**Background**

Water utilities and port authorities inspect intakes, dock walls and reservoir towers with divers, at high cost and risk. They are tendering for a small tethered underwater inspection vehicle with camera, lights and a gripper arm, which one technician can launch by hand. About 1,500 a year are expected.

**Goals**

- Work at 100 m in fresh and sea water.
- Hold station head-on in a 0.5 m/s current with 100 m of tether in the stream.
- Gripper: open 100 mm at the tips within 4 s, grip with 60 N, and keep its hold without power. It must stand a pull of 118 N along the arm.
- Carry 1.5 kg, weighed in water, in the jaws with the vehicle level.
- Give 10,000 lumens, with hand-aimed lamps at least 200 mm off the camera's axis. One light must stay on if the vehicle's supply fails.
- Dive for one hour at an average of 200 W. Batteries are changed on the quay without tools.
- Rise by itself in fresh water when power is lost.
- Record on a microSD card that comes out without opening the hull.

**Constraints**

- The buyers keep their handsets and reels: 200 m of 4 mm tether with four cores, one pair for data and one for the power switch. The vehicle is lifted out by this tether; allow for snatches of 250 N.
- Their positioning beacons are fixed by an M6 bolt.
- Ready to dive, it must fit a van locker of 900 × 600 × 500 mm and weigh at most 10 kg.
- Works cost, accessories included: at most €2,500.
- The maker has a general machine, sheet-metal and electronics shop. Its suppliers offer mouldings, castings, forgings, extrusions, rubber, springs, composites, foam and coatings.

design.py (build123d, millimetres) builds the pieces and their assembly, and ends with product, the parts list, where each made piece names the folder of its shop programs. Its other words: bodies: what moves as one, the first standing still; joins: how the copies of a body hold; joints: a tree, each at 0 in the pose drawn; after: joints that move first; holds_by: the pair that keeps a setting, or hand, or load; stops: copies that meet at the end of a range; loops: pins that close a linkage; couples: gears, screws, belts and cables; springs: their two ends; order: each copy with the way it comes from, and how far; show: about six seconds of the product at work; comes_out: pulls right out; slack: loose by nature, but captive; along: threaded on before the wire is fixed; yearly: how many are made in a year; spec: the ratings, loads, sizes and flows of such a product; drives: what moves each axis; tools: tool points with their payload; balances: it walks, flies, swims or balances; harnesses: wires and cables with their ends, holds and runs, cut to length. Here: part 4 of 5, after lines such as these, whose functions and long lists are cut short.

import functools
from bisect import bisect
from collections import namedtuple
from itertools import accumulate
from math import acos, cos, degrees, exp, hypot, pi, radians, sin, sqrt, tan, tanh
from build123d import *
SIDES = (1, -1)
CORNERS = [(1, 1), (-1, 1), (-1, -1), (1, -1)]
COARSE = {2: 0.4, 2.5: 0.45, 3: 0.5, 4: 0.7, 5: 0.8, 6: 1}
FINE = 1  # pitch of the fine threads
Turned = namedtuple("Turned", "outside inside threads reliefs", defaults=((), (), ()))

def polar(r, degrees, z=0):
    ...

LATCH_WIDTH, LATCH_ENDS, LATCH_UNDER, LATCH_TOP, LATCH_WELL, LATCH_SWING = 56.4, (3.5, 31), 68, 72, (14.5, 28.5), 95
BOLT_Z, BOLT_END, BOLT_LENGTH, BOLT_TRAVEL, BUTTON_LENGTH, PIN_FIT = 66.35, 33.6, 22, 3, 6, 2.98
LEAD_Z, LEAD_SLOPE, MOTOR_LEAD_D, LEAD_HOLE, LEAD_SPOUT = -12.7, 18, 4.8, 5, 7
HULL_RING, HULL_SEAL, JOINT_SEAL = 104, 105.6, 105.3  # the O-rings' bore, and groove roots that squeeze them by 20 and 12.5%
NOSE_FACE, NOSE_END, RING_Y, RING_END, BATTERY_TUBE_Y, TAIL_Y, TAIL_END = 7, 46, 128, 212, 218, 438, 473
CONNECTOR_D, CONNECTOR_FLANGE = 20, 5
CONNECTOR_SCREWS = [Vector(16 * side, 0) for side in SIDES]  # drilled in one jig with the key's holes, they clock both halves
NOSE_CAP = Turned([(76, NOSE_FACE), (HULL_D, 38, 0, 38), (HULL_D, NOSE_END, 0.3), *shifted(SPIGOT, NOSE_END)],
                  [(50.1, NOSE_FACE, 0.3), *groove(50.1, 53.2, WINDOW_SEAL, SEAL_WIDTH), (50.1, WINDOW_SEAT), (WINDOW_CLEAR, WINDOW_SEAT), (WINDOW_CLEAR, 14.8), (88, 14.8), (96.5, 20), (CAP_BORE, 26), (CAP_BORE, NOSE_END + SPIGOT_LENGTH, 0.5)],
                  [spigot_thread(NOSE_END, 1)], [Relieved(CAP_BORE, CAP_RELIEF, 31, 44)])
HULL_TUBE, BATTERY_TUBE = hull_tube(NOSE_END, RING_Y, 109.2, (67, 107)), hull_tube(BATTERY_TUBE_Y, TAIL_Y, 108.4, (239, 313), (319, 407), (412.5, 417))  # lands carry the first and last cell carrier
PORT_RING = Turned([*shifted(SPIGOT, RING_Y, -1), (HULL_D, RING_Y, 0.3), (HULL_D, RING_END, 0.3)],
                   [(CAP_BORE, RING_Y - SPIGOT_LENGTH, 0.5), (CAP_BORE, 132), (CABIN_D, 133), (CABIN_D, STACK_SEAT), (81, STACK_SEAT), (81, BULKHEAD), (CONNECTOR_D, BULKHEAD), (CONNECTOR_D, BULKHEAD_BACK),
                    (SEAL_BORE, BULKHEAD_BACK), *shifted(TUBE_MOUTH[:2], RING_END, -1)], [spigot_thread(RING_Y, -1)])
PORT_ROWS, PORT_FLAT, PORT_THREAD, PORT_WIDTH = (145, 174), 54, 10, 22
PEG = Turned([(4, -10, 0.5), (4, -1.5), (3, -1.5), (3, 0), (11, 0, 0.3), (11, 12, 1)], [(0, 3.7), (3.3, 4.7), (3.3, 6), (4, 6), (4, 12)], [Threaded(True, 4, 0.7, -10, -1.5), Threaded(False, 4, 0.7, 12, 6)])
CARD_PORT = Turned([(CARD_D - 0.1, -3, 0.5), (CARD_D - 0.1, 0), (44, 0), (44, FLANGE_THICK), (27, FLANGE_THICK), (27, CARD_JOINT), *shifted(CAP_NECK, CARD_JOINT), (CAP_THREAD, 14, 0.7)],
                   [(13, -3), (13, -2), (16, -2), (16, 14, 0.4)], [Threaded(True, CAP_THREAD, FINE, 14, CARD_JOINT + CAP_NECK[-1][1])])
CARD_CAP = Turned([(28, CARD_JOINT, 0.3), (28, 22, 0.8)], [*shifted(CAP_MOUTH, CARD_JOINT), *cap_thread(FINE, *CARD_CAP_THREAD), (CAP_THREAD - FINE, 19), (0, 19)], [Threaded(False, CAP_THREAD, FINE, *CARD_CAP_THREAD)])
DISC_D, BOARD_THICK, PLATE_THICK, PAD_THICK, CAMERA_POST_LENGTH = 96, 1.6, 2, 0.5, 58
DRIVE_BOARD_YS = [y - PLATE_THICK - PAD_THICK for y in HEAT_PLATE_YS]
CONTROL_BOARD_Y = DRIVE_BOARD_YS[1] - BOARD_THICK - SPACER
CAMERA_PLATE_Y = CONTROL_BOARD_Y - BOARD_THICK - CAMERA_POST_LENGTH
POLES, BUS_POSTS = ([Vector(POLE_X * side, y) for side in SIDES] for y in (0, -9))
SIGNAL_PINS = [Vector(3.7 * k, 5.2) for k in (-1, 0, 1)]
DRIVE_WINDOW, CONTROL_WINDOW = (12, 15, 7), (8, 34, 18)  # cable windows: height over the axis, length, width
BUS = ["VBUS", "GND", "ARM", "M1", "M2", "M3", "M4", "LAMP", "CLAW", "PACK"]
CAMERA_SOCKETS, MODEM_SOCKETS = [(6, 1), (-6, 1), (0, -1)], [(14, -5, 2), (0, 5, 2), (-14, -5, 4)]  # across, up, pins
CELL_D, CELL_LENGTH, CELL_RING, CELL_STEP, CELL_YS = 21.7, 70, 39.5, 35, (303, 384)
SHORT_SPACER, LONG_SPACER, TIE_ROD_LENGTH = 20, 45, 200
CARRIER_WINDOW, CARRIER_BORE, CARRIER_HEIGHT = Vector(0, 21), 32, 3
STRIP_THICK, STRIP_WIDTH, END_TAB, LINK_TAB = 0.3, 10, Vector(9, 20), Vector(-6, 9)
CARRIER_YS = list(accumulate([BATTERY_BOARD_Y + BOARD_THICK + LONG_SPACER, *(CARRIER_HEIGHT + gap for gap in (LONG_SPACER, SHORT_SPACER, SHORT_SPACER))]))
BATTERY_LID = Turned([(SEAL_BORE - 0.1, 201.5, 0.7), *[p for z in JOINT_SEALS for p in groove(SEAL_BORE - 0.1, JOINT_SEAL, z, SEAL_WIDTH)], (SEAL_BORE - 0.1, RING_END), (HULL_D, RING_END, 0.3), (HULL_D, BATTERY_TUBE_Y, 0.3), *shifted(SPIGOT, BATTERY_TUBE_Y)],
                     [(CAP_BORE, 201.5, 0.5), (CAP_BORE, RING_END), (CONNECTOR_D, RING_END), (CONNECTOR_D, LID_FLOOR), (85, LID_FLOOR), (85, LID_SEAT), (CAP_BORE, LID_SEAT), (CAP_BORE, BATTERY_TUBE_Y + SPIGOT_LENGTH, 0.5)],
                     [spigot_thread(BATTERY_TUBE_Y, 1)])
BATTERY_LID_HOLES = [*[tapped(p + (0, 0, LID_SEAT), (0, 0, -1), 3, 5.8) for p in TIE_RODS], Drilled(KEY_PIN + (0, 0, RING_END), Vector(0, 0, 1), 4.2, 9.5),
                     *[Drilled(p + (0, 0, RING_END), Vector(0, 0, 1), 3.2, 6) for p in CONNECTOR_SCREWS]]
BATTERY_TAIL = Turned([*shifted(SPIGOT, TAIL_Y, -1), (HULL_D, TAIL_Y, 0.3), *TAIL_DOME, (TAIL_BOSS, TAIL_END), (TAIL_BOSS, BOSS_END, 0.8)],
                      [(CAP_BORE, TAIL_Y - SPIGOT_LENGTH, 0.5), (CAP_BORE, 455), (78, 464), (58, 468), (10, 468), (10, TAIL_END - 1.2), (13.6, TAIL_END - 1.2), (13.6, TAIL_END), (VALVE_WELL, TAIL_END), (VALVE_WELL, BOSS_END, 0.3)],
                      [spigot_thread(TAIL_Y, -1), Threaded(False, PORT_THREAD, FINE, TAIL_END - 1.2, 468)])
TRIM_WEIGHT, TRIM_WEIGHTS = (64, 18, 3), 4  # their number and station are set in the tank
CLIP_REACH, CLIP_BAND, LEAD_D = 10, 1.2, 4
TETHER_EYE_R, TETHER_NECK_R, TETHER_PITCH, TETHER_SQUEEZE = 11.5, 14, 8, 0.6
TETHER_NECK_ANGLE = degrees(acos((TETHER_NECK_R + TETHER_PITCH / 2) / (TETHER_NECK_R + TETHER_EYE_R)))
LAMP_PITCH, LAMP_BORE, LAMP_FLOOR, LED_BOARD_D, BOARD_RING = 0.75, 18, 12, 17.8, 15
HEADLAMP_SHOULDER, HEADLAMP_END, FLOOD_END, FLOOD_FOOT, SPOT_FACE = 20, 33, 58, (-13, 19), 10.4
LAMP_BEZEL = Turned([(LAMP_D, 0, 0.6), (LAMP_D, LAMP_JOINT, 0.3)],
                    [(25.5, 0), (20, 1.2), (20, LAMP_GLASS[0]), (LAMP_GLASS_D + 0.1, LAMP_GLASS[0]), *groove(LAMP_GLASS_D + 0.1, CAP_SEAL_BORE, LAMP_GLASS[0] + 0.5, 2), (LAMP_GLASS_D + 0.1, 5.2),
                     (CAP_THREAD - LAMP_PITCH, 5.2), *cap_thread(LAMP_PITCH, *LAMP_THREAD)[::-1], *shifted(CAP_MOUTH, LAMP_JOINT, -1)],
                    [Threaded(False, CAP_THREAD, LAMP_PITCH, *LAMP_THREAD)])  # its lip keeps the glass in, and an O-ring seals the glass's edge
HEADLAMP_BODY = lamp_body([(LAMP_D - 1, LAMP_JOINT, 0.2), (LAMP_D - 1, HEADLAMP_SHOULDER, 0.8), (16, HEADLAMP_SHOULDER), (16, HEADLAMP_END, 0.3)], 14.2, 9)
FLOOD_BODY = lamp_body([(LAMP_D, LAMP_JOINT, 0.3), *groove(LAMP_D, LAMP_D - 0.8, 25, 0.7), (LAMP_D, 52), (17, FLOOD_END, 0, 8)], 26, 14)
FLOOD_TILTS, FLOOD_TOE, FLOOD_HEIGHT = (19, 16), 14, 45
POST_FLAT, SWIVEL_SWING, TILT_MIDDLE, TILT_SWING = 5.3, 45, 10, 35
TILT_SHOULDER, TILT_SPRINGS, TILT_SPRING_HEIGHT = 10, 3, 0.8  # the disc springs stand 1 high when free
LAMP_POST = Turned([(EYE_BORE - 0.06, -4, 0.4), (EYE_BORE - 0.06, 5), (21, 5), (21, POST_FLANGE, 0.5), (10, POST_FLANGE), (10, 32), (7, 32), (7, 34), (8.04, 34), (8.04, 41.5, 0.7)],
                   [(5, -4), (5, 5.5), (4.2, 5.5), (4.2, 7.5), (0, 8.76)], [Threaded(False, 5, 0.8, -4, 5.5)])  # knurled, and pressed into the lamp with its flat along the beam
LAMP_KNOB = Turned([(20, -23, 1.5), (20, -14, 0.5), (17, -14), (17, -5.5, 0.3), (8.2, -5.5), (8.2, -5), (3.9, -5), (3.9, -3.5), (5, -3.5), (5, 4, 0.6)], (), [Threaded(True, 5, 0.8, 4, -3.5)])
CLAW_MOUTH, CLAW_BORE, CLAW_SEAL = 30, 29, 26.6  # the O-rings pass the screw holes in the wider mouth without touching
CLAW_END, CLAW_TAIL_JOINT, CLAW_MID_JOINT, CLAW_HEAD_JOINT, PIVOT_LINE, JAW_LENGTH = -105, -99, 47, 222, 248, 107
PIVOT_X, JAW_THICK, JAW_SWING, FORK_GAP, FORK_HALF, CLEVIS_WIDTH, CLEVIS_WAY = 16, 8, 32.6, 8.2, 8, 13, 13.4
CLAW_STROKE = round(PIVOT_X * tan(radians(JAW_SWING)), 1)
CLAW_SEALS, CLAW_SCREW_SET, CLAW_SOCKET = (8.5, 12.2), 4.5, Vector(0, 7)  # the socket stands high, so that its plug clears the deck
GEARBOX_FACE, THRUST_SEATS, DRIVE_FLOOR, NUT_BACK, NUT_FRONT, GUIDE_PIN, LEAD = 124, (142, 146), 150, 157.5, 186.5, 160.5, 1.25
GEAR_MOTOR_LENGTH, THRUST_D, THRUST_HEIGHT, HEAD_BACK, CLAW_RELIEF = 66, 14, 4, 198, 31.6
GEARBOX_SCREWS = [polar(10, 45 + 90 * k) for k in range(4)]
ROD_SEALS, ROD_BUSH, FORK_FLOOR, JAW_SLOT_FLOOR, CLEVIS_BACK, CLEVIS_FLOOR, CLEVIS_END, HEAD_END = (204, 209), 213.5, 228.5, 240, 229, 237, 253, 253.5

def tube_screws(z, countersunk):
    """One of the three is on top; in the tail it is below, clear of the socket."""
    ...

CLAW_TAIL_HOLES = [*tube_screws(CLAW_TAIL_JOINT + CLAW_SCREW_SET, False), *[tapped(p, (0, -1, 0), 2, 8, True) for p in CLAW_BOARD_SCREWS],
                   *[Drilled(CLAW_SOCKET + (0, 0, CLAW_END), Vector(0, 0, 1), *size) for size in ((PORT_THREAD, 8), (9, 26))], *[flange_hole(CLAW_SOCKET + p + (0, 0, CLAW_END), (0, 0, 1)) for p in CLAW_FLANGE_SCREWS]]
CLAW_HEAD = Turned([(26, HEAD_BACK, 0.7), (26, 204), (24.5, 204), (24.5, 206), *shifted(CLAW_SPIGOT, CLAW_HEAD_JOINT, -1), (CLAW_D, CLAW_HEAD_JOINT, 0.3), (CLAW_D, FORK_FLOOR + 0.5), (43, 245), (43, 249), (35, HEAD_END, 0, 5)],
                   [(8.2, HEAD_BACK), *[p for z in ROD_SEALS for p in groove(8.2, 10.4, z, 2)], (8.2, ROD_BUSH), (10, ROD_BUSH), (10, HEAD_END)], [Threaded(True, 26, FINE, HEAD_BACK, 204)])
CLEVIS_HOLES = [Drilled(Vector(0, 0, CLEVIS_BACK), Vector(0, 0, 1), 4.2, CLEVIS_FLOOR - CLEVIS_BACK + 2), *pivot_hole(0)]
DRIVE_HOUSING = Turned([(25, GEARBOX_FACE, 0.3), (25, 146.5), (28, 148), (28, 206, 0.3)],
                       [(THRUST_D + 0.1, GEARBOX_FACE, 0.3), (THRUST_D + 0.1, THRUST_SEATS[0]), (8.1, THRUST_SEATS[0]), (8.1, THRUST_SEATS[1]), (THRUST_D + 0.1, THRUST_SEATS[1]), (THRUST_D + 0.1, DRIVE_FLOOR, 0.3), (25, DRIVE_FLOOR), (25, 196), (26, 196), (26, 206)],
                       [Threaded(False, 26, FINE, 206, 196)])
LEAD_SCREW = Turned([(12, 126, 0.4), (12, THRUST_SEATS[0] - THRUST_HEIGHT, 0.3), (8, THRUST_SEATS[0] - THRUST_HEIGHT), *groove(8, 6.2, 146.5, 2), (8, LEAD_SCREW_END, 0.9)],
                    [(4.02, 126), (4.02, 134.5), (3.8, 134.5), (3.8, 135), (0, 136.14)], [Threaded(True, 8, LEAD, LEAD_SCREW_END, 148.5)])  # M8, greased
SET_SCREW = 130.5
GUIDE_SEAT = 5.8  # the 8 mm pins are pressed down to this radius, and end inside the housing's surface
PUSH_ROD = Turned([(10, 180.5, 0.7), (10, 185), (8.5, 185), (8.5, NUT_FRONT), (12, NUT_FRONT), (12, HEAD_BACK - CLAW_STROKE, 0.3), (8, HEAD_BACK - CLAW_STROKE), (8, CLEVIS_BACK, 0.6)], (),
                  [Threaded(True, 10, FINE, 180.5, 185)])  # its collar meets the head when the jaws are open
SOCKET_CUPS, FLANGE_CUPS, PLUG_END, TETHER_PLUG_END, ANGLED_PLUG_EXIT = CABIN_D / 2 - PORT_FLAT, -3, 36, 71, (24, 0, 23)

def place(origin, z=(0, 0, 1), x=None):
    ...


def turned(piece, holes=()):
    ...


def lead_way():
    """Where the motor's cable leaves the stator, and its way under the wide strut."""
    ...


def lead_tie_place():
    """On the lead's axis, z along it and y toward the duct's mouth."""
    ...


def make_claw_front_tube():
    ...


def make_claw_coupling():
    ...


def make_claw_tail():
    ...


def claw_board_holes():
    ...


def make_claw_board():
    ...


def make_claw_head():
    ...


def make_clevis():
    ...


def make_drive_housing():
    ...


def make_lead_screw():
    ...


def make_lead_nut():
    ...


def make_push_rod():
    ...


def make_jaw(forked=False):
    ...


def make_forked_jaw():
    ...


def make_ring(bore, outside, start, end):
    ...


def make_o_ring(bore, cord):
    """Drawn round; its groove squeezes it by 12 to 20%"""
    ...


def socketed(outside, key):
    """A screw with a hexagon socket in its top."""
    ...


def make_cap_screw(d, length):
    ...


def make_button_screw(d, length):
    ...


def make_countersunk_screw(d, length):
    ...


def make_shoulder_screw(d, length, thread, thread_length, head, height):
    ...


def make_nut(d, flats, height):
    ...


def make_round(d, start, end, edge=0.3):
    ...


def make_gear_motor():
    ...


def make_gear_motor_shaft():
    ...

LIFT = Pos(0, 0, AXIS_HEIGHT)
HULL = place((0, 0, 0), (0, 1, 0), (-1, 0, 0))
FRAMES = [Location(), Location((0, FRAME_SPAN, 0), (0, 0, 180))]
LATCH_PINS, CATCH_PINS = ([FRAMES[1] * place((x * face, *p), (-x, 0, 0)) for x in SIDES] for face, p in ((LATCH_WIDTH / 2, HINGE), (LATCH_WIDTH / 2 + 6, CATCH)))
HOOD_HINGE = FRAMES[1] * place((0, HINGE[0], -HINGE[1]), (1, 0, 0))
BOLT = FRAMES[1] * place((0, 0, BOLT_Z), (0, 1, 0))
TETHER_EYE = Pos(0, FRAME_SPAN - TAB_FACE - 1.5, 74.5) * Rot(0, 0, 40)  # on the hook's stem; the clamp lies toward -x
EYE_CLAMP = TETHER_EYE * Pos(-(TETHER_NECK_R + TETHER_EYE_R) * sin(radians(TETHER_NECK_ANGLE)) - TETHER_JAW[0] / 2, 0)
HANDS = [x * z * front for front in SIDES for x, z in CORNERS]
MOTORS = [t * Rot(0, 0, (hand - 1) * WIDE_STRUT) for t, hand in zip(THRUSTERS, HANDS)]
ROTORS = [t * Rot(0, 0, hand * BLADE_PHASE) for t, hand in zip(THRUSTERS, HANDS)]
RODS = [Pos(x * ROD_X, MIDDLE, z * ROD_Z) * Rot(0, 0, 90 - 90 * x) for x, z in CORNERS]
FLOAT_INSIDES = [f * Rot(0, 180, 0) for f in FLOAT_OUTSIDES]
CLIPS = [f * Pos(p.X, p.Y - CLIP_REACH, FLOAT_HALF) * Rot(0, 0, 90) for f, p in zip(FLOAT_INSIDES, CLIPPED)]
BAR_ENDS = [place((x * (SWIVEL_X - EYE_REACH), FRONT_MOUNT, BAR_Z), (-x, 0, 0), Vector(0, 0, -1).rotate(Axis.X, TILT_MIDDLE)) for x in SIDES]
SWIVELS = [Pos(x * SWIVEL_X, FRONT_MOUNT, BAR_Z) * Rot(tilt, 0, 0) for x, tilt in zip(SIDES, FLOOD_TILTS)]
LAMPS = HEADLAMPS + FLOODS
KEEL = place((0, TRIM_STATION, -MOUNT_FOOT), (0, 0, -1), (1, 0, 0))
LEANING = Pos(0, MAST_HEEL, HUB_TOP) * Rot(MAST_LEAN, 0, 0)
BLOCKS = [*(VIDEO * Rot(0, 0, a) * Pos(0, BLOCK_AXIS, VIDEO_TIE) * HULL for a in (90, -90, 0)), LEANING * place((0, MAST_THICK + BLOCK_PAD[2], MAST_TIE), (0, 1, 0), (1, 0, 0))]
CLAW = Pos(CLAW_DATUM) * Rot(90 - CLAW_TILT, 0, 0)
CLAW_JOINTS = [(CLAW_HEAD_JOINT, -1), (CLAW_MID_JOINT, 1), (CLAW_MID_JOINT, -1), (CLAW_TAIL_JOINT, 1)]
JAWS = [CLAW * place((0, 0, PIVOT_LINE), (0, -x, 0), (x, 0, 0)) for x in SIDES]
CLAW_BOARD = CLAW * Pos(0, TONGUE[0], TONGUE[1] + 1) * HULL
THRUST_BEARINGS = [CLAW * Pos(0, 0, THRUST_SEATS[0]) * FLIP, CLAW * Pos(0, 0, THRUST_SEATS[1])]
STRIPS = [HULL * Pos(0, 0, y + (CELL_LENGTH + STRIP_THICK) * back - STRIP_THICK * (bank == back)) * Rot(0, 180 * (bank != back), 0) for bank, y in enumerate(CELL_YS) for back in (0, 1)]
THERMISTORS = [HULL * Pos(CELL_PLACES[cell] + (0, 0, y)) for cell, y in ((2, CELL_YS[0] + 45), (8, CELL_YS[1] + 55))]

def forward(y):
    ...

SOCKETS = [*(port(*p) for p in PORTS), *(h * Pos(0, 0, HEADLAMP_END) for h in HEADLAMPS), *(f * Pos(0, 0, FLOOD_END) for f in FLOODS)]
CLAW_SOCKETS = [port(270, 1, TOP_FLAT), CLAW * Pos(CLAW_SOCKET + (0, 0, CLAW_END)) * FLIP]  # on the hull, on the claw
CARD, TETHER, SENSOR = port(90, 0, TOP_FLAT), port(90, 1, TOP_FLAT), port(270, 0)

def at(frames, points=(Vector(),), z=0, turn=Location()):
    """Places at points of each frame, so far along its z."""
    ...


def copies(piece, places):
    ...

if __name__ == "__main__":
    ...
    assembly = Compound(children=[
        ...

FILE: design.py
        *copies(make_claw_front_tube(), CLAW),  # Claw front tube
        *copies(make_claw_coupling(), CLAW),  # Claw coupling
        *copies(make_claw_tail(), CLAW),  # Claw tail
        *copies(make_claw_head(), CLAW),  # Claw head
        *copies(make_o_ring(CLAW_SEAL, 1.5), [CLAW * Pos(0, 0, joint + way * (z + 1)) for joint, way in CLAW_JOINTS for z in CLAW_SEALS]),  # Claw O-ring
        *copies(make_countersunk_screw(2.5, 5), [CLAW * place(h.at, -h.along) for joint, way in CLAW_JOINTS for h in tube_screws(joint + way * CLAW_SCREW_SET, True)]),  # Tube screw
        *copies(make_claw_board(), CLAW_BOARD),  # Claw board
        *copies(make_cap_screw(2, 6), at(CLAW_BOARD, claw_board_holes(), BOARD_THICK)),  # Board screw
        *copies(make_gear_motor(), at(CLAW, z=GEARBOX_FACE)),  # Claw motor
        *copies(make_gear_motor_shaft(), at(CLAW, z=GEARBOX_FACE)),  # Claw motor shaft
        *copies(make_drive_housing(), CLAW),  # Drive housing
        *copies(make_cap_screw(2.5, 30), at(CLAW, GEARBOX_SCREWS, DRIVE_FLOOR)),  # Gearbox screw
        *copies(make_lead_screw(), CLAW),  # Lead screw
        *copies(socketed([(3, -4, 0.35), (3, 0)], 1.5), CLAW * place((5.5, 0, SET_SCREW), (1, 0, 0))),  # Set screw
        *copies(make_ring(8.2, THRUST_D, 0, 1.3), THRUST_BEARINGS),  # Thrust bearing seat
        *copies(turned(Turned([(12.8, 1.3), (12.8, 2.7), (THRUST_D - 0.2, 2.7), (THRUST_D - 0.2, THRUST_HEIGHT)], [(9.2, 1.3), (9.2, 2.7), (8, 2.7), (8, THRUST_HEIGHT)])), THRUST_BEARINGS),  # Thrust bearing race
        *copies(make_nut(8, 13, 4), at(CLAW, z=DRIVE_FLOOR)),  # Bearing nut
        *copies(make_lead_nut(), CLAW),  # Lead nut
        *copies(make_round(3, 0, 8), [CLAW * place((0, GUIDE_SEAT * side, GUIDE_PIN), (0, side, 0)) for side in SIDES]),  # Guide pin
        *copies(make_push_rod(), CLAW),  # Push rod
        *copies(make_o_ring(8, 1.5), [CLAW * Pos(0, 0, z + 1) for z in ROD_SEALS]),  # Rod O-ring
        *copies(make_ring(8.05, 10, ROD_BUSH, FORK_FLOOR), CLAW),  # Rod bush
        *copies(make_clevis(), CLAW),  # Clevis
        *copies(make_button_screw(4, 16), at(CLAW, z=CLEVIS_FLOOR)),  # Clevis screw
        *copies(make_jaw(), JAWS[0]),  # Jaw
        *copies(make_forked_jaw(), JAWS[1]),  # Forked jaw
        *copies(make_shoulder_screw(4, 12, 3, 4, 6.5, 3), [CLAW * place((x, FORK_HALF, PIVOT_LINE), (0, 1, 0)) for x in (PIVOT_X, -PIVOT_X, 0)]),  # Jaw screw
    ])


# ---------------------------------------------------------------- names, points and ways in the product's frame

BODY = Location()
UP, DOWN, AFT, AHEAD, RIGHT, LEFT = (0, 0, 1), (0, 0, -1), (0, 1, 0), (0, -1, 0), (1, 0, 0), (-1, 0, 0)


def spot(frame, point=(0, 0, 0)):
    return [round(v, 4) for v in (LIFT * frame * Pos(Vector(point))).position]


def way(frame, direction=UP):
    return [round(v, 6) for v in (frame * Pos(Vector(direction))).position - frame.position]


def some(piece, start, end):
    return [f"{piece}-{i}" for i in range(start, end + 1)]


def batch(piece, number, size):
    return some(piece, (number - 1) * size + 1, number * size)


# ---------------------------------------------------------------- wiring

def bus_nets(side):
    """The control board's names for the bus to the rear (R) or front (F) drive board."""
    return [net if net == "GND" else f"{net}_{side}" for net in BUS]


def wire_end(on, by, frame, point, out, row=RIGHT, **more):
    return {"on": on, "by": by, "at": spot(frame, point), "out": way(frame, out), "row": way(frame, row), **more}


def board_end(board, number, **more):
    return {"board": board, "ref": f"J{number}", **more}


def tails(i, pitch=2.2, **more):
    return wire_end(f"Socket-{i}", "lead", SOCKETS[i - 1], (0, 0, SOCKET_CUPS), DOWN, pitch=pitch, **more)


def potted(socket, frame, plug, point=(0, 0, PLUG_END), out=UP, **more):
    return wire_end(socket, "M8 4", frame, point, out, AFT, drawn=plug, amps=10, mm2=1, keyed="numbered sleeve, and the length of its lead", **more)  # a wet connector with an M10 x 1 nut


def plugged(i, **more):
    return potted(f"Socket-{i}", SOCKETS[i - 1], f"Plug-{i}", **more)


def drive_end(k, number):
    """A socket's tails are threaded with bare contacts, and take their housing at the ring's mouth."""
    return board_end(f"Drive board-{k}", number, fitted_in_place=True, keyed="numbered housing, beside its own port")


def drive_face(k, angle=0):
    return forward(DRIVE_BOARD_YS[k - 1] - BOARD_THICK) * Rot(0, 0, angle)


def harness(name, after, a, b, cores, points=(), *holds, cable=None, frame=BODY):
    """One lead from a to b. cores: (net, size or colour, amps), pin for pin; holds: each hold and the points beyond it."""
    lengths = FREE_LENGTHS.get(name) or FREE_LENGTHS[name.rsplit(" ", 1)[0]]
    named = {f"hold {k}": hold for k, (hold, _) in enumerate(holds, 1)}
    stretches = zip(["a", *named], lengths, [points, *(beyond for _, beyond in holds)])
    run = [item for start, length, through in stretches for item in (start, length, *(spot(frame, p) for p in through))]
    entry = {"name": name, "after": after, "ends": {"a": a, "b": b}, "holds": named, "runs": [[*run, "b"]]}
    if cable:
        return {**entry, "cables": [{**cable, "from": "a", "to": "b", "cores": [[net, str(k), str(k), *rest] for k, (net, *rest) in enumerate(cores, 1)]}]}
    return {**entry, "wires": [[net, f"a.{k}", f"b.{k}", *rest] for k, (net, *rest) in enumerate(cores, 1)]}


def silicone(gauge, nets, colours, amps):
    return [(net, f"AWG{gauge} silicone {colour}", current) for net, colour, current in zip(nets, colours.split(), amps)]


def covered(cover, entry):
    return {**entry, "runs": [{"via": entry["runs"][0], "cover": cover}]}


def thruster_harnesses(i):
    n, rear = (i - 1) % 4 + 1, i > 4
    (x, z), (start, along), phases = CORNERS[n - 1], lead_way(), [f"{phase}{n}" for phase in "UVW"]
    stator = wire_end(f"Stator-{i}", "lead", MOTORS[i - 1], start + along * LEAD_SPOUT, along, along.cross(Vector(UP)).normalized(), pitch=1.6)
    plug = plugged(i, after=f"Plug-{i}", fitted_in_place=True)  # the lead's free end passes the duct, and the plug is potted on it outside
    tie = MOTORS[i - 1] * lead_tie_place()
    holds, off_duct = [({"by": f"Lead tie-{i}", "at": spot(tie), "along": way(tie, DOWN)}, [])], (tie * Pos(0, 0, 8)).position
    if rear:
        points = [(x * 73, 188, z * 71), (x * 81, 228, z * 51)]
        clip = {"by": f"Cable clip-{n}", "at": spot(CLIPS[n - 1], (0, 0, MOTOR_LEAD_D / 2 + CLIP_BAND)), "along": AFT, "after": f"Plug-{i}"}
        holds.insert(0, (clip, [(x * 76, 305, z * 52), (x * 57, 350, z * 69), off_duct]))
    else:
        points = [(x * 72, 131, z * 73), (x * 58, 98, z * 72), off_duct]
    return [harness(f"Thruster tails {i}", f"Drive board-{2 - rear}", tails(i), drive_end(2 - rear, 8 + n), silicone(20, phases, "blue yellow white", [THRUSTER_AMPS] * 3), PHASE_LOOP, frame=drive_face(2 - rear, 90 * n - 45)),
            harness(f"{'Rear' if rear else 'Front'} thruster lead {i}", f"Lead tie-{i}", plug, stator, list(zip(phases, ("blue", "yellow", "white"), [THRUSTER_AMPS] * 3)), points, *holds, cable=THRUSTER_CABLE)]


def lamp_harnesses(i):
    k, flood = (i - 1) % 2 + 1, i > 2
    x, nets, amps = SIDES[k - 1], [f"LED{k}+", f"TEMP{k}", f"LED{k}-"], [LAMP_AMPS, 0.01, LAMP_AMPS]
    points = FLOOD_LOOPS[k - 1] if flood else [(x * 105, 130, 0), (x * 90, 112, 0), (x * 72, 97, 0)]
    end, pitch = (FLOOD_END - 9, 2.4) if flood else (HEADLAMP_END - 9, 1.3)
    spare_turn = [polar(4.2, 90 + 90 * k, end - pitch * k) for k in range(5)]
    return [harness(f"Lamp tails {i}", f"Drive board-{2 - flood}", tails(8 + i), drive_end(2 - flood, 6 + k), silicone(26, nets, "red green black", amps), LAMP_LOOP, frame=drive_face(2 - flood, 90 - 90 * x)),
            harness(f"{'Floodlight' if flood else 'Headlamp'} lead {k}", f"Plug-{12 + i if flood else 8 + i}", plugged(8 + i), plugged(12 + i),
                    list(zip(nets, ("red", "green", "black"), amps)), points, cable=WET_CABLE),
            harness(f"{'Floodlight' if flood else 'Headlamp'} wires {k}", f"LED board-{i}", tails(12 + i, row=LEFT, pitch=1.4), board_end(f"LED board-{i}", 1, out=way(LAMPS[i - 1])),
                    silicone(26, ["LED+", "TEMP", "LED-"], "red green black", amps), spare_turn, frame=LAMPS[i - 1])]


def battery_harnesses():
    def tab(kind, k, aft=False):
        point, side = END_TAB if kind == "End" else LINK_TAB, aft != (k in (2, 3))
        return wire_end(f"{kind} strip-{k}", "solder", STRIPS[k - 1], point + (0, 0, STRIP_THICK * side), UP if side else DOWN)

    def glued(angle, d, *points):
        return {"by": "glue", "on": "Cell carrier-2", "at": spot(HULL, CARRIER_WINDOW + polar((CARRIER_BORE - d) / 2 - 0.1, angle, CARRIER_YS[1] + 1)), "along": AFT}, points

    def thermistor(k):
        return wire_end(f"Thermistor-{k}", "lead", THERMISTORS[k - 1], (0, CELL_D / 2 + 1.2, -6), DOWN, pitch=1)

    board, banks, past_tabs = "Battery board-1", ("@cell bank 1", "@cell bank 2"), [(0, 17, CELL_YS[0])]
    between_banks = wire_end("Link strip-3", "solder", STRIPS[2], LINK_TAB + polar(4, 65, STRIP_THICK + 0.7), polar(1, 65), UP)  # it lies flat on its tab
    taps = [(tab("Link", 2), []), (tab("Link", 1), []), (tab("End", 2), [(-12, 19, CELL_YS[0])]),
            (tab("Link", 4), past_tabs, glued(240, 1.4)), (between_banks, [(1, 23, CELL_YS[0]), (0, 22, CARRIER_YS[1])])]
    return [harness("Pack plus", banks[1], board_end(board, 1), tab("End", 4), silicone(12, ["B+"], "red", [PACK_AMPS]), [], glued(80, 4.6)),
            harness("Pack minus", banks[0], board_end(board, 2), tab("End", 1), silicone(12, ["GND"], "black", [PACK_AMPS])),
            harness("Pack jumper", banks[1], tab("End", 2, True), tab("End", 3), silicone(12, ["B3"], "blue", [PACK_AMPS])),
            *(harness(f"Balance wire {k}", banks[k > 3], board_end(board, 4 + k), end, silicone(24, [f"B{k}"], "white", [0.05]), *way_there, frame=HULL) for k, (end, *way_there) in enumerate(taps, 1)),
            harness("Thermistor lead 1", banks[0], board_end(board, 11, keyed="length"), thermistor(1), silicone(28, ["TS1", "GND"], "black black", [0.01] * 2), [(14, 10, 296), (9, 9.5, CARRIER_YS[0])], frame=HULL),
            harness("Thermistor lead 2", banks[1], board_end(board, 12, keyed="length"), thermistor(2), silicone(28, ["TS2", "VC5X"], "black black", [0.01] * 2), [(5, 31, CELL_YS[0])], glued(125, 2, (-3, 28, 385), (-10, 12, CARRIER_YS[3])), frame=HULL),
            *(harness(f"Battery outlet {pole}", board, wire_end("Battery socket-1", "lead", forward(RING_END), POLES[k] - (0, 0, 5), DOWN), board_end(board, 3 + k, out=AHEAD), silicone(12, [net], colour, [PACK_AMPS]))
              for k, (pole, colour, net) in enumerate((("plus", "red", "P+"), ("minus", "black", "P-")))),
            harness("Battery signals", board, wire_end("Battery socket-1", "lead", forward(RING_END), SIGNAL_PINS[1] - (0, 0, 5), DOWN, pitch=1.4), board_end(board, 10, out=AHEAD),
                    silicone(28, ["SW_A", "SW_B", "PACK"], "blue brown green", [0.01] * 3))]


def signal_harnesses():
    def bus(k, side, points):
        nets = [a if a == b else f"{a}>{b}" for a, b in zip(BUS, bus_nets(side))]
        return harness(f"Drive bus {k}", control, board_end(f"Drive board-{k}", 5, after=f"Drive board-{k}"), board_end(control, k, keyed="length, and a marked housing"),
                       silicone(28, nets, "red black orange white grey violet blue yellow green brown", [0.4, 0.4] + [0.01] * 8), points)

    def camera(k):
        x, side = CAMERA_SOCKETS[k]
        return wire_end("Camera-1", "JST GH 4", BODY, (x, CAMERA_PLATE_Y - PLATE_THICK - 9.5, 20 * side), (0, 0, side), keyed="marked housing")

    def modem(k):
        x, z, pins = MODEM_SOCKETS[k]
        return wire_end("Tether modem-1", f"JST GH {pins}", BODY, (x, CAMERA_PLATE_Y + 15, z), AFT, keyed="marked housing")

    def tether_tails(side):
        return wire_end("Tether socket-1", "lead", TETHER, (2.2 * side, 0, FLANGE_CUPS), DOWN, AFT, pitch=1.4)

    control = "Control board-1"
    at_window = {"by": "glue", "on": control, "at": spot(BODY, (1.3 - CONTROL_WINDOW[1] / 2, CONTROL_BOARD_Y - BOARD_THICK / 2, CONTROL_WINDOW[0])), "along": AHEAD}
    return [bus(1, "R", [(-1, 170, 26), (-2, 163, 15), (-2, 154, 13), (-4, 124, 12), (-9, 107, 13), (-11, 104, 24)]),
            bus(2, "F", [(3, 138, 24), (7, 124, 11), (10, 107, 13), (11, 104, 24)]),
            harness("Depth sensor lead", control, wire_end("Depth sensor-1", "lead", SENSOR, (0, 0, SOCKET_CUPS), DOWN, pitch=1.2), board_end(control, 3, keyed="length"),
                    silicone(28, ["+3V3", "SCL", "SDA", "GND"], "red green white black", [0.01] * 4), [(2, 142, -32), (0, 134, -12), (0, 123, 2), (0, 107, 0), (0, 105, -11)]),
            harness("Camera lead", "@camera", board_end(control, 4, keyed="marked housing"), camera(0), silicone(28, ["+5V", "GND", "TX", "RX"], "red black green white", [0.6, 0.6, 0.01, 0.01]),
                    [(-22, 94, -2), (3, 76, 29), (6, 57, 34)]),
            harness("Modem supply", "@camera", board_end(control, 5), modem(0), silicone(28, ["+5V", "GND"], "red black", [0.4] * 2), [(27, 97, -18)]),
            harness("Switch pair", "Drive board-1", tether_tails(1), drive_end(1, 13), silicone(28, ["SW_A", "SW_B"], "blue brown", [0.01] * 2), [(-9, 169, 36), (-13, 166, 14), (-9, 168, 4), (-6, 172, 14)]),
            covered("twisted", harness("Tether pair", "@camera", tether_tails(-1), modem(1), silicone(28, ["LINE A", "LINE B"], "orange white", [0.05] * 2), [(4, 168, 36), (4, 163, 18), (3.5, 154, 11.5), (2, 140, 7), (3, 123, 4), (3, 100, 4)])),
            covered("twisted", harness("Video link", "@camera", camera(2), modem(2), silicone(28, ["TX+", "TX-", "RX+", "RX-"], "orange white green grey", [0.05] * 4), [(-2, 56, -33), (-8, 80, -29), (-13, 91, -14)])),
            harness("Card reader lead", "@camera", wire_end("Card reader-1", "lead", CARD, (0, 0, -2), DOWN), camera(1), list(zip(["VCARD", "D-", "D+", "GND"], "red white green black".split(), [0.1] * 4)),
                    [(-3, 144, 40), (-10, 142, 28), (-14, 138, 13)], (at_window, [(-16, 100, 10), (-9, 80, 28), (-5, 60, 40), (-6, 52, 34)]), cable={"kind": "4x0.08 cable", "d": 2.4})]


def claw_harnesses():
    nets, amps = ["VCLAW", "GND", "CLAW"], [CLAW_AMPS, CLAW_AMPS, 0.01]
    sockets = list(zip(("Accessory socket-1", "Claw socket-1"), CLAW_SOCKETS))
    inside = [wire_end(name, "lead", frame, (0, 0, FLANGE_CUPS), DOWN, pitch=1.4) for name, frame in sockets]
    plugs = [potted(*socket, f"Angled plug-{k}", ANGLED_PLUG_EXIT, RIGHT) for k, socket in enumerate(sockets, 1)]
    return [harness("Claw tails", "Drive board-1", inside[0], drive_end(1, 6), silicone(26, nets, "red black green", amps), [(7, -39, 20), (13, -24, 23), (10, -16, 22), (3, -17, 19)], frame=drive_face(1)),
            harness("Claw lead", "Angled plug-2", *plugs, list(zip(nets, ("red", "black", "green"), amps)), [(55, 173, -93)], cable=WET_CABLE),
            harness("Claw inlet", "Claw board-1", inside[1], board_end("Claw board-1", 1), silicone(26, nets, "red black green", amps)),
            harness("Claw motor wires", "Claw rear tube-1", board_end("Claw board-1", 2), wire_end("Claw motor-1", "lead", CLAW, (0, 0, GEARBOX_FACE - GEAR_MOTOR_LENGTH), DOWN, pitch=1.4),
                    silicone(28, ["OPEN", "SHUT", "+3V3", "HALL", "GND"], "red blue orange green black", [CLAW_AMPS] * 2 + [0.01] * 3), [polar(10, 90 + 90 * k, -22 + 6 * k) for k in range(8)] + [(0, 0, 38)], frame=CLAW)]


PACK_AMPS, THRUSTER_AMPS, LAMP_AMPS, CLAW_AMPS = 28, 7, 2, 0.8
THRUSTER_CABLE = {"kind": "3x0.75 PUR cable", "d": MOTOR_LEAD_D}
WET_CABLE = {"kind": "3x0.25 PUR cable", "d": LEAD_D}
PHASE_LOOP, LAMP_LOOP = [(42, 8, 13), (35, 15, 14), (24, 13, 17), (20, 4, 22), (27, 0, 25)], [(41, 4, 19), (33, 9, 24), (23, 6, 24), (25, -2, 22), (33, -1, 21)]  # the tails' slack, over the board
FLOOD_LOOPS = [[(130, 174, 6), (171, 182, 35), (203, 196, 92), (230, 188, 160)], [(-150, 174, 2), (-186, 178, 42), (-193, 190, 104), (-204, 192, 152), (-226, 172, 174)]]
FREE_LENGTHS = {
    "Thruster tails": [75], "Front thruster lead": [100, 15.8], "Rear thruster lead": [110, 140, 15.8], "Lamp tails": [70], "Headlamp lead": [95], "Headlamp wires": [39],
    "Floodlight lead 1": [300], "Floodlight lead 2": [310], "Floodlight wires": [65], "Pack plus": [96, 92], "Pack minus": [43], "Pack jumper": [7.5],
    "Balance wire 1": [105], "Balance wire 2": [36], "Balance wire 3": [105], "Balance wire 4": [98, 92], "Balance wire 5": [120], "Thermistor lead 1": [85], "Thermistor lead 2": [95, 85],
    "Battery outlet": [52], "Battery signals": [58], "Drive bus 1": [115], "Drive bus 2": [78], "Depth sensor lead": [105], "Camera lead": [110], "Modem supply": [55], "Switch pair": [70], "Tether pair": [130],
    "Video link": [80], "Card reader lead": [62, 115], "Claw tails": [65], "Claw lead": [80], "Claw inlet": [32], "Claw motor wires": [200], "Tether": [354, 90, 60]}

# Rails
#   VBAT   21.6 V (18 to 25.2), 28 A: 6S3P pack; 40 A fuse, precharge, and switches that trip at 35 A on the battery board; blind-mate connector, rear drive board, bus posts, front drive board.
#          The pack reports its current on PACK, and the controller cuts the throttles so that all loads together stay within 28 A.
#          A 26 V clamp on each drive board takes the bridges' surges; all converters bear 36 V.
#   +12V   gate supply, 0.2 A, and +3V3, 0.1 A: a converter each on each drive board.
#   VBUS   21.6 V, fused at 1 A, by the drive buses to the control board, which makes +5V, 1.2 A (camera, modem) and +3V3 (controller, sensors).
#   VCLAW  21.6 V, fused at 1.5 A on the rear drive board, by the claw's tails, lead and inlet to the claw board.
# Loads and inputs
#   Thrusters 1 to 4 and 5 to 8, each held to 7 A by its shunt and fused at 10 A: 60 V bridges on the front and rear drive board, by tails, socket and lead. They run without sensors and have no brakes.
#   Headlamps and floodlights, 12 V 2 A and about 3500 lm each: dimmed current drivers on the front and rear drive board, each fused at 2 A; a thermistor in each lamp turns its current down from 64 C. The video light has its own battery.
#   Claw motor, limited to 0.8 A: bridge on the claw board. Its Hall sensor counts it to a halt short of the open stop, and ends a grip 0.2 s after it stalls; the lead screw locks itself.
#   Inertial sensor and compass are on the control board; the depth sensor comes by its lead; camera and card reader reach the tether through the modem. A thermistor lies on each bank of cells, and a third at the pack's switches.
# Stop
#   The handset's power switch closes the tether's second pair, which wakes the battery board and keeps it on: without handset, or out of the vehicle, the pack's contacts are dead.
#   Only a loop of under 240 ohms counts as closed (the tether has 52), and an open one stands at 0.6 V, too little to electrolyse sea water.
#   The lock key is on the handset too. Locking, or a lost link, drops ARM, which turns off the gate supply of all eight bridges; the claw's pulses end with it.
def harnesses():
    # The tether, 200 m long with an aramid braid for 1 kN, is cut off behind its eye. Its bight and its eye hang free: listed as dressed runs
    bight = [(0, 180, 158), (4, 206, 186), (18, 248, 196), (38, 287, 177), (-3, 300, 130), (-32, 316, 100), (-46, 346, 84)]
    eye, lengths = [spot(TETHER_EYE, polar(TETHER_EYE_R, (90 + TETHER_NECK_ANGLE) * k / 6)) for k in range(-6, 7)], FREE_LENGTHS["Tether"]
    tether = {"name": "Tether", "after": "Tether plug-1",
              "ends": {"a": potted("Tether socket-1", TETHER, "Tether plug-1", (0, 0, TETHER_PLUG_END)), "b": {"by": "open", "at": spot(EYE_CLAMP, (-50, TETHER_PITCH / 2, 25)), "out": way(EYE_CLAMP, (0.6, 0, -0.8))}},
              "holds": {name: {"by": "Tether clamp-1", "at": spot(EYE_CLAMP, (0, -side * TETHER_PITCH / 2)), "along": way(EYE_CLAMP, (side, 0, 0))} for name, side in zip(("in", "out"), SIDES)},
              "runs": [{"via": ["a", lengths[0], *(spot(BODY, p) for p in bight), "in"], "dressed": True}, {"via": ["in", lengths[1], *eye, "out"], "dressed": True}, ["out", lengths[2], "b"]],
              "cables": [{"kind": "4x0.14 yellow PUR cable", "d": LEAD_D, "colour": "yellow", "from": "a", "to": "b",
                          "cores": [[net, str(k), str(k), colour, 0.05] for k, (net, colour) in enumerate(zip(("LINE A", "LINE B", "SW_A", "SW_B"), ("orange", "white", "blue", "brown")), 1)]}]}
    return [*(h for i in range(1, 9) for h in thruster_harnesses(i)), *(h for i in range(1, 5) for h in lamp_harnesses(i)), *battery_harnesses(), *signal_harnesses(), *claw_harnesses(), tether]


# ---------------------------------------------------------------- order of assembly

def put(names, frame, direction=(0, 0, 1), travel=30):
    return {"put": [names] if isinstance(names, str) else names, "from": way(frame, direction), "travel": travel}


def group(name, steps, frame, direction=(0, 0, 1), travel=30):
    return [{"group": name, "steps": steps}, put("@" + name, frame, direction, travel)]


def first(*names):
    return {"put": list(names)}


def copies_in(steps):
    return [name for step in steps for name in step.get("put") or copies_in(step["steps"]) if name[0] != "@"]


def socket_steps(i):
    return group(f"socket {i}", [first(f"Socket-{i}"), put(f"Port O-ring-{i}", SOCKETS[i - 1], DOWN, 10)], SOCKETS[i - 1], UP, 15)


def flange_steps(socket, k):
    frame = CLAW_SOCKETS[k - 1]
    return [*group(socket.lower(), [first(socket + "-1"), put(f"Port O-ring-{len(SOCKETS) + k}", frame, DOWN, 10)], frame), put(batch("Flange screw", 2 + k, 2), frame)]


def hand_name(kind, i):
    return f"{kind} {'A' if HANDS[i - 1] > 0 else 'B'}-{HANDS[:i].count(HANDS[i - 1])}"


def thruster_steps(i):
    t = ROTORS[i - 1]
    rotor = [first(f"Rotor bell-{i}"), put(f"Motor shaft-{i}", t, DOWN, 40), put(f"Magnet ring-{i}", t, UP, 40)]
    steps = [first(f"Motor base-{i}"), put(f"Stator-{i}", t, DOWN), put(f"Motor bush-{2 * i - 1}", t), put(f"Motor bush-{2 * i}", t, DOWN),
             *group(f"rotor {i}", rotor, t, DOWN, 40), put(f"Thrust shim-{i}", t, UP, 10), put(f"Shaft clip-{i}", t, LEFT, 20), put(hand_name("Duct", i), t, UP, 50), put(batch("Motor screw", i, 3), t),
             {"put": [f"Lead tie-{i}"], "in_place": "tied"}, put(hand_name("Propeller", i), t, DOWN), put(batch("Propeller screw", i, 2), t, DOWN)]
    return [*group(f"thruster {i}", steps, t, DOWN, 50), put(batch("Duct screw", i, 2), FRAMES[i > 4], AFT, 15)]


def lamp_steps(i, body):
    lamp = LAMPS[i - 1]
    bezel = [first(f"Lamp bezel-{i}"), *(put(f"{piece}-{i}", lamp) for piece in ("Glass O-ring", "Lamp glass", "Lamp gasket"))]
    return [first(body), *socket_steps(12 + i), *(put(f"{piece}-{i}", lamp, DOWN) for piece in ("LED board", "Board O-ring", "Reflector", "Cap O-ring")), *group(f"lamp bezel {i}", bezel, lamp, DOWN)]


def port_steps():
    card = [first("Card port-1"), put("Card reader-1", CARD), put("Card port O-ring-1", CARD, DOWN), put("Cap O-ring-5", CARD)]
    return [*(step for i in range(1, 13) for step in socket_steps(i)), *flange_steps("Accessory socket", 1), *group("depth sensor", [first("Depth sensor-1"), put("Port O-ring-19", SENSOR, DOWN, 10)], SENSOR), *group("card port", card, CARD),
            *group("tether socket", [first("Tether socket-1"), put("Port O-ring-20", TETHER, DOWN, 10)], TETHER), put(some("Flange screw", 1, 4), BODY), put("Card cap-1", CARD)]


def stack_steps():
    def stacked(*names):
        return [put(name, HULL, DOWN, 100) for name in names]

    rear = [first("Drive board-1"), put(some("Bus post", 1, 2), HULL, DOWN), put(some("Bus screw", 1, 2), HULL), put("Battery plug-1", HULL)]
    camera = [first("Camera plate-1"), put("Camera-1", HULL, DOWN), put(some("Module screw", 1, 4), HULL), put("Tether modem-1", HULL), put(some("Module screw", 5, 8), HULL, DOWN)]
    return [*stacked(some("Stack rod", 1, 4), "Heat plate-1", "Thermal pad-1"), *group("rear drives", rear, HULL, DOWN, 110), put(some("Connector screw", 1, 2), HULL),
            *stacked(batch("Spacer", 1, 4), "Heat plate-2", "Thermal pad-2", "Drive board-2", some("Bus screw", 3, 4), batch("Spacer", 2, 4), "Control board-1"),
            put(some("Camera post", 1, 4), HULL, DOWN), *group("camera", camera, HULL, DOWN), put(some("Plate screw", 1, 4), HULL, DOWN)]


def float_steps(i):
    inside = FLOAT_INSIDES[i - 1]
    rod = [first(f"Side rod-{i}"), put(f"Rod plug-{2 * i - 1}", RODS[i - 1], AHEAD), put(f"Rod plug-{2 * i}", RODS[i - 1], AFT)]
    lid = [first(f"Float inner shell-{i}"), put(f"Float core-{i + 4}", inside, DOWN)]
    steps = [first(f"Float outer shell-{i}"), put(f"Float core-{i}", inside), *group(f"plugged rod {i}", rod, inside), *group(f"float half {i}", lid, inside),
             put(batch("Float screw", i, 5), inside), put(f"Cable clip-{i}", inside), put(f"Clip screw-{i}", inside)]
    return group(f"side rod {i}", steps, HULL)


def battery_steps():
    spacers = [["Long spacer-1", *some("Heat post", 1, 2)], some("Long spacer", 2, 4), some("Long spacer", 5, 7), *(batch("Short spacer", k, 3) for k in (1, 2))]

    def bank(k):
        steps = [first(f"Cell carrier-{2 * k - 1}"), put(batch("Cell", k, 9), HULL, UP, 80), put(spacers[2 * k], HULL, UP, 70), put(f"Cell carrier-{2 * k}", HULL),
                 put([f"End strip-{2 * k - 1}", f"Link strip-{2 * k - 1}"], HULL, DOWN), put([f"End strip-{2 * k}", f"Link strip-{2 * k}"], HULL), put(f"Thermistor-{k}", BODY, UP, 20)]
        return [put(spacers[2 * k - 1], HULL, UP, 200), *group(f"cell bank {k}", steps, HULL, UP, 200)]
    return [first("Battery lid-1"), put("Battery socket-1", HULL, DOWN), put(some("Connector screw", 3, 4), HULL), put(some("Hull O-ring", 5, 6), HULL), put(some("Battery O-ring", 1, 2), HULL, DOWN), put(some("Tie rod", 1, 3), HULL),
            *(put(name, HULL, UP, TIE_ROD_LENGTH) for name in (spacers[0], "Battery heat plate-1", "Battery thermal pad-1", "Battery board-1")),
            *bank(1), *bank(2), put(some("Tie rod nut", 1, 3), HULL), put("Battery tube-1", HULL, UP, 240),
            *group("battery tail", [first("Battery tail-1"), put(some("Hull O-ring", 7, 8), HULL, DOWN)], HULL), put("Port O-ring-21", HULL), put("Relief valve-1", HULL)]


def claw_steps():
    def screws(k):
        return [put(name, CLAW, -hole.along, 10) for name, hole in zip(batch("Tube screw", k, 3), tube_screws(CLAW_JOINTS[k - 1][0], True))]

    def bearing(k):
        return put([f"Thrust bearing seat-{k}", f"Thrust bearing race-{k}"], CLAW, UP, 70)
    head = [first("Claw head-1"), put(some("Claw O-ring", 1, 2), CLAW, DOWN), put(some("Rod O-ring", 1, 2), CLAW, DOWN), put("Rod bush-1", CLAW, UP, 45)]
    coupling = [first("Claw coupling-1"), put(some("Claw O-ring", 3, 4), CLAW), put(some("Claw O-ring", 5, 6), CLAW, DOWN)]
    tail = [first("Claw tail-1"), put(some("Claw O-ring", 7, 8), CLAW), *flange_steps("Claw socket", 2), put("Claw board-1", CLAW_BOARD), put(some("Board screw", 1, 2), CLAW_BOARD)]
    return [first("Claw motor-1", "Claw motor shaft-1"), put("Lead screw-1", CLAW), put("Set screw-1", CLAW, RIGHT), bearing(1), put("Drive housing-1", CLAW, UP, 70), bearing(2), put("Bearing nut-1", CLAW, UP, 70),
            put(some("Gearbox screw", 1, 4), CLAW, UP, 90), put("Lead nut-1", CLAW, UP, 60), put("Guide pin-1", CLAW, AFT), put("Guide pin-2", CLAW, AHEAD), put("Push rod-1", CLAW),
            *group("claw head", head, CLAW, UP, 50), put("Clevis-1", CLAW), put("Clevis screw-1", CLAW, UP, 35), put("Jaw-1", CLAW, RIGHT, 40), put("Forked jaw-1", CLAW, LEFT, 40), put(some("Jaw screw", 1, 3), CLAW, AFT),
            put("Claw front tube-1", CLAW, DOWN, 180), *screws(1), *group("claw coupling", coupling, CLAW, DOWN), *screws(2), put("Claw rear tube-1", CLAW, DOWN), *screws(3),
            *group("claw tail", tail, CLAW, DOWN, 90), *screws(4)]


def bar_steps(i):
    end, swivel = BAR_ENDS[i - 1], SWIVELS[i - 1]
    eye = [first(f"Bar plug-{i}"), put(f"Tilt pin-{i}", end, DOWN), put(f"Swivel eye-{i}", end, DOWN), put(f"Swivel pin-{i}", swivel),
           *(put(spring, end) for spring in batch("Disc spring", i, TILT_SPRINGS)), put(f"Tilt screw-{i}", end)]
    return [put(f"Bar tube-{i}", end, DOWN), put(f"Bar core-{i}", end, DOWN, 200), *group(f"bar end {i}", eye, end, DOWN),
            *group(f"floodlight {i}", [*lamp_steps(2 + i, f"Floodlight body-{i}"), put(f"Lamp post-{i}", swivel, DOWN)], swivel),
            put(f"Swivel washer-{i}", swivel, DOWN), put(f"Lamp knob-{i}", swivel, DOWN)]


def order():
    nose = [first("Nose cap-1"), put(some("Hull O-ring", 3, 4), HULL), *(put(name, HULL, DOWN) for name in ("Window gasket-1", "Window O-ring-1", "Camera window-1", "Camera bezel-1", some("Bezel screw", 1, 3)))]
    headlamps = [s for i in (1, 2) for s in (*group(f"headlamp {i}", lamp_steps(i, f"Headlamp body-{i}"), HULL), put(f"Lamp retainer-{i}", HULL), put(f"Retainer screw-{i}", HULL))]
    front = [first("Front frame-1"), *headlamps, *(s for i in (1, 2, 3, 4) for s in thruster_steps(i)), put(some("Plug", 13, 14), HULL)]
    rear = [first("Rear frame-1"), *(s for i in (5, 6, 7, 8) for s in thruster_steps(i))]
    holder = [first("Claw clamp-1"), *(put(name, BODY) for name in ("Claw wedge-1", "Claw saddle-1", some("Wedge screw", 1, 2), some("Rail clamp", 1, 4))), put(batch("Mount screw", 2, 4), BODY, DOWN, 15)]
    beacon = [first("Rail saddle-1"), put("Beacon post-1", BODY), put(some("Post screw", 1, 2), BODY, DOWN)]
    video = [put([f"Video {part}-1" for part in ("light", "reflector", "emitters", "glass", "glass ring")], LEANING), put("Video light screw-1", LEANING, DOWN)]
    latch = [first("Battery latch-1"), put("Latch button-1", BODY), put("Latch spring-1", BODY)]
    return [first("Port ring-1"), put(["Key pin-1", "Breather patch-1"], HULL), put(some("Hull O-ring", 1, 2), HULL, DOWN), *port_steps(), *stack_steps(),
            put("Hull tube-1", HULL, DOWN, 130), *group("nose", nose, HULL, DOWN, 70),
            put("Rail collar-1", HULL), put("Peg-1", BODY, RIGHT), put("Peg-2", BODY, LEFT), put("Rail collar-2", HULL, DOWN, 140), put([*some("Rail", 1, 2), *some("Lower rail", 1, 2)], HULL, UP, 170),
            *(put(batch("Collar screw", k, 2), BODY, UP if k % 2 else DOWN) for k in (1, 2, 3)), *group("claw holder", holder, BODY, AHEAD, 130),
            *group("front frame", front, HULL, DOWN, 100), put(some("Rail screw", 1, 4), HULL, DOWN), *(s for i in (1, 2, 3, 4) for s in float_steps(i)),
            *group("rear frame", rear, HULL, UP, 60), put(some("Rail screw", 5, 8), HULL), put(some("Rod screw", 1, 4), BODY, RIGHT), put(some("Rod screw", 5, 8), BODY, LEFT),
            *(put(f"Plug-{i}", SOCKETS[i - 1], UP, 12) for i in range(1, 13)),
            *group("latch", latch, BODY), *(put(f"Latch pin-{i}", LATCH_PINS[i - 1], DOWN, 22) for i in (1, 2)), put("Latch bolt-1", BOLT, DOWN, 35),
            *group("battery", [*battery_steps(), put("Pull ring-1", HULL)], HULL, UP, BATTERY_TRAVEL), put("Battery hood-1", HULL, UP, 70), put("Hood pin-1", HOOD_HINGE, UP, 60),
            *(put(f"Catch pin-{i}", CATCH_PINS[i - 1], DOWN, 14) for i in (1, 2)),
            *group("claw", claw_steps(), CLAW, UP, 100), put(some("Pinch screw", 1, 2), CLAW, AHEAD),
            *(put(f"Angled plug-{k}", socket, UP, 12) for k, socket in enumerate(CLAW_SOCKETS, 1)),
            put("Bar stand-1", BODY), put(batch("Mount screw", 1, 4), BODY), put("Bar hub-1", BODY), put(some("Hub screw", 1, 4), BODY), *bar_steps(1), *bar_steps(2),
            *(put(f"Plug-{i}", SOCKETS[i - 1]) for i in (15, 16)),
            put("Mast-1", BODY), put("Mast bolt-1", BODY, UP, 21), *video,
            *(s for i in (1, 2, 3, 4) for s in group(f"lamp float {i}", [first(f"Lamp float-{i}"), put(f"Float pad-{i}", BLOCKS[i - 1], DOWN)], BLOCKS[i - 1])),
            {"put": ["Lamp tie-1"], "in_place": "tied"}, {"put": ["Mast tie-1"], "in_place": "tied"},
            *group("beacon mount", beacon, BODY), put(batch("Mount screw", 3, 4), BODY), put(["Pipe clamp-1", "Clamp lining-1"], BODY, UP, 60), put("Clamp stud-1", BODY, RIGHT),
            put("Stud nut-1", BODY, RIGHT, 40), put("Stud nut-2", BODY, RIGHT), *(put(name, BODY) for name in ("Tether clamp-1", "Tether clamp cap-1", some("Tether clamp screw", 1, 2), "Tether plug-1")),
            *(put(name, KEEL) for name in some("Trim weight", 1, TRIM_WEIGHTS)), put(some("Trim screw", 1, 2), KEEL)]


# ---------------------------------------------------------------- product

ALUMINIUM, EXTRUDED, STAINLESS, SPRING_STEEL = "aluminium 6061-T6", "aluminium 6063-T6", "stainless steel 316", "stainless spring steel 301"
ANODISED, GREY, BLACK, YELLOW, BRIGHT = "#17181a anodised", "#8b8d8c plastic", "#141414 plastic", "#e3bd12 plastic", "stainless steel"
THRUSTER_MOTOR = "frameless outrunner motor 27 x 27, 9 slots 12 magnets, potted for sea water with its 3 x 0.75 PUR lead, 24 V 150 W, 0.25 N m, 4800 rpm"
CLAW_MOTOR = "planetary gear motor 25 mm, 24 V, 71 to 1, with Hall sensor, 140 rpm idle, 0.35 N m rated, 0.86 N m at 0.8 A, steel gears that bear 1 N m"
VIDEO_LIGHT = "diver's video light 62 x 142, 5000 lm, with its own protected battery and a 25 mm ball, 100 m"
THRUST_BEARING = "thrust ball bearing F8-14M, 8 x 14 x 4"
PIPE_CLAMP = "rubber-lined pipe clamp 25 to 30 mm with M6 boss, stainless"
PROPELLERS = [f"propeller {i}" for i in range(1, 9)]
FLOOD_NAMES = ("port floodlight", "starboard floodlight")
SCREW_TURN = 360 * CLAW_STROKE / LEAD
BATTERY_TRAVEL, UNLOCKED = 260, {"latch bolt": BOLT_TRAVEL}
UNLATCHED = {**UNLOCKED, "battery latch": LATCH_SWING}


def tilt_range(i):
    return [TILT_MIDDLE - FLOOD_TILTS[i - 1] - side * TILT_SWING for side in SIDES]


def swivel_range(i):
    return [SIDES[i - 1] * FLOOD_TOE - side * SWIVEL_SWING for side in SIDES]


def thread(male, d, pitch, start, end, x=0, y=0):
    return {"male": male, "d": d, "pitch": pitch, "from": [x, y, start], "to": [x, y, end]}


def made(material, finish, pieces, **more):
    """Entries for made pieces of one material; each names its turned profile or its holes if it has threads."""
    entries = {}
    for name, *sources in pieces:
        threads = [thread(*t) for s in sources if isinstance(s, Turned) for t in s.threads]
        threads += [{"male": False, "d": h.tap, "pitch": h.pitch or COARSE[h.tap], "from": list(h.at), "to": list(h.at + h.along * h.tap_depth)} for s in sources if isinstance(s, list) for h in s if h.tap]
        entries[name] = {"folder": name.lower().replace(" ", "_"), "material": material, "finish": finish, **({"threads": threads} if threads else {}), **more}
    return entries


def bought(what, material, finish, grams, *threads, **more):
    return {"bought": what, "material": material, "finish": finish, "grams": grams, **({"threads": list(threads)} if threads else {}), **more}


# Machine screws have a nylon locking patch; set screw, shoulder screws, bearing nut, push rod and drive housing take threadlocker; wet threads are filled with isolating paste. None is drawn
A4_PARTS = {"Bezel screw": "ISO4762 M2x6", "Module screw": "ISO4762 M2x6", "Motor screw": "ISO4762 M2x6", "Board screw": "ISO4762 M2x6", "Plate screw": "ISO4762 M3x8", "Rail screw": "ISO4762 M2.5x8",
            "Flange screw": "ISO4762 M2.5x6", "Connector screw": "ISO4762 M3x8", "Propeller screw": "ISO4762 M2.5x8", "Gearbox screw": "ISO4762 M2.5x30", "Mount screw": "ISO4762 M3x14", "Hub screw": "ISO4762 M3x14",
            "Tether clamp screw": "ISO4762 M2.5x8", "Wedge screw": "ISO4762 M4x20", "Post screw": "ISO4762 M4x12", "Pinch screw": "ISO4762 M4x14", "Mast bolt": "ISO4762 M4x20", "Collar screw": "ISO7380 M3x8", "Bus screw": "ISO7380 M3x8",
            "Rod screw": "ISO7380 M3x10", "Trim screw": "ISO7380 M3x16", "Clevis screw": "ISO7380 M4x16", "Video light screw": "ISO7380 M5x10", "Tube screw": "ISO10642 M2.5x5", "Set screw": "ISO4026 M3x4",
            "Duct screw": "TAPPING 2.9x9.5", "Retainer screw": "TAPPING 2.9x9.5", "Float screw": "TAPPING 2.9x13", "Clip screw": "TAPPING 2.9x25",
            "Stack rod": "ROD M3x85", "Tie rod": "ROD M3x200", "Clamp stud": "ROD M6x40", "Tie rod nut": "ISO10511 M3", "Stud nut": "ISO4032 M6", "Key pin": "ISO2338 4x24", "Latch pin": "ISO2338 3x16",
            "Catch pin": "ISO2338 3x12", "Latch bolt": "ISO2338 3x22", "Hood pin": "ISO2338 3x55", "Guide pin": "ISO2338 3x8", "Bearing nut": "ISO4035 M8", "Shaft clip": "DIN6799 3.2", "Swivel washer": "DIN137 M8"}
O_RINGS = {"Hull O-ring": f"{HULL_RING}x2", "Window O-ring": "50x2", "Port O-ring": "10x1.5", "Cap O-ring": "22x1.5", "Glass O-ring": "22x1.5", "Card port O-ring": "20x1.5", "Claw O-ring": "26x1.5", "Rod O-ring": "8x1.5"}
SOFT_O_RINGS = {"Battery O-ring": f"{HULL_RING}x2", "Board O-ring": f"{BOARD_RING}x1.5"}  # 50 Shore
PORT_STUD, PLUG_NUT = thread(True, PORT_THREAD, FINE, SOCKET_CUPS, 0), thread(False, PORT_THREAD, FINE, 4.5, 12.5)
SOCKET_NOSE, CONNECTOR_THREADS = thread(True, PORT_THREAD, FINE, 12, 4.5), [thread(False, 3, 0.5, 0, CONNECTOR_FLANGE - 0.5, p.X, p.Y) for p in CONNECTOR_SCREWS]

# Trim: 8.23 kg with its wires, 8.24 litres: it lies level and rises slowly in fresh water, and is 0.2 kg light in the sea. The centre of buoyancy stands 4 mm over the centre of gravity: 0.35 N m rights it.
# Battery: a sun-warmed hull pushes it out with up to 190 N, which hood and latch lead into the rear frame by steel pins; about 40 N on the ring draw it off its soft, greased seals.
#   At 28 A its switches, shunts and fuse lose 4.7 W; pad, plate and posts lead that into the lid at 8 K/W, and the switches stay within 40 K of the water.
# Lamps: at 150 m the glass presses its gasket with 570 N, or 3.6 MPa; its O-ring and the bezel's are squeezed by 20%.
# Thrusters: about 22 N each; all eight at the pack's 28 A give 100 N ahead, 36 N sideways, 64 N upward, or 7 N m in roll or pitch. They hold 1.2 kg level in the jaws; more comes up hanging under the vehicle.
# Claw: 0.86 N m on the M8 screw pulls 1030 N at a friction of 0.15, and 940 N grip with 70 N at the tips; 8.2 turns at 126 rpm open it 120 mm in 3.9 s.
# Floodlights: the disc springs hold the tilt with 0.5 N m or more, against 0.11 from weight and drag; the knob clamps the swivel.
product = {
    "name": "Inspection ROV with claw, floodlight bar and video light",
    "yearly": 1500,
    "balances": True,  # it swims; on deck it rests on the claw's tail and the rear frame
    "pieces": {
        **made(ALUMINIUM, ANODISED, [
            ("Port ring", PORT_RING), ("Hull tube", HULL_TUBE), ("Nose cap", NOSE_CAP), ("Camera bezel",), ("Card port", CARD_PORT), ("Card cap", CARD_CAP), ("Peg", PEG), ("Rail",), ("Lower rail",),
            ("Battery lid", BATTERY_LID, BATTERY_LID_HOLES), ("Battery tube", BATTERY_TUBE), ("Battery tail", BATTERY_TAIL), ("Motor base",), ("Rotor bell",),
            ("Headlamp body", HEADLAMP_BODY), ("Floodlight body", FLOOD_BODY), ("Lamp bezel", LAMP_BEZEL), ("Lamp post", LAMP_POST), ("Lamp knob", LAMP_KNOB), ("Swivel eye",), ("Bar plug",), ("Side rod",), ("Rod plug",),
            ("Claw rear tube",), ("Claw front tube",), ("Claw coupling",), ("Claw tail", CLAW_TAIL_HOLES), ("Claw head", CLAW_HEAD), ("Drive housing", DRIVE_HOUSING), ("Clevis", CLEVIS_HOLES), ("Jaw",), ("Forked jaw",),
            ("Claw saddle",), ("Rail clamp",), ("Tether clamp",), ("Tether clamp cap",)]),
        **made(EXTRUDED, ANODISED, [("Bar stand",), ("Bar hub",), ("Rail saddle",), ("Claw wedge",), ("Claw clamp",)]),
        **made(ALUMINIUM, "aluminium", [("Camera post",), ("Reflector",), ("Heat post",)]),
        **made("aluminium 5052-H32", "aluminium", [("Heat plate",), ("Battery heat plate",), ("Camera plate",), ("Mast",)]),
        **made(STAINLESS, BRIGHT, [("Motor shaft",), ("Lamp retainer",), ("Trim weight",), ("Lead screw", LEAD_SCREW), ("Push rod", PUSH_ROD)]),
        **made("stainless steel 304", BRIGHT, [("Latch spring",)]),
        **made(SPRING_STEEL, BRIGHT, [("Pull ring",)], flexible=True),
        **made("brass C360", "nickel", [("Bus post",)]),
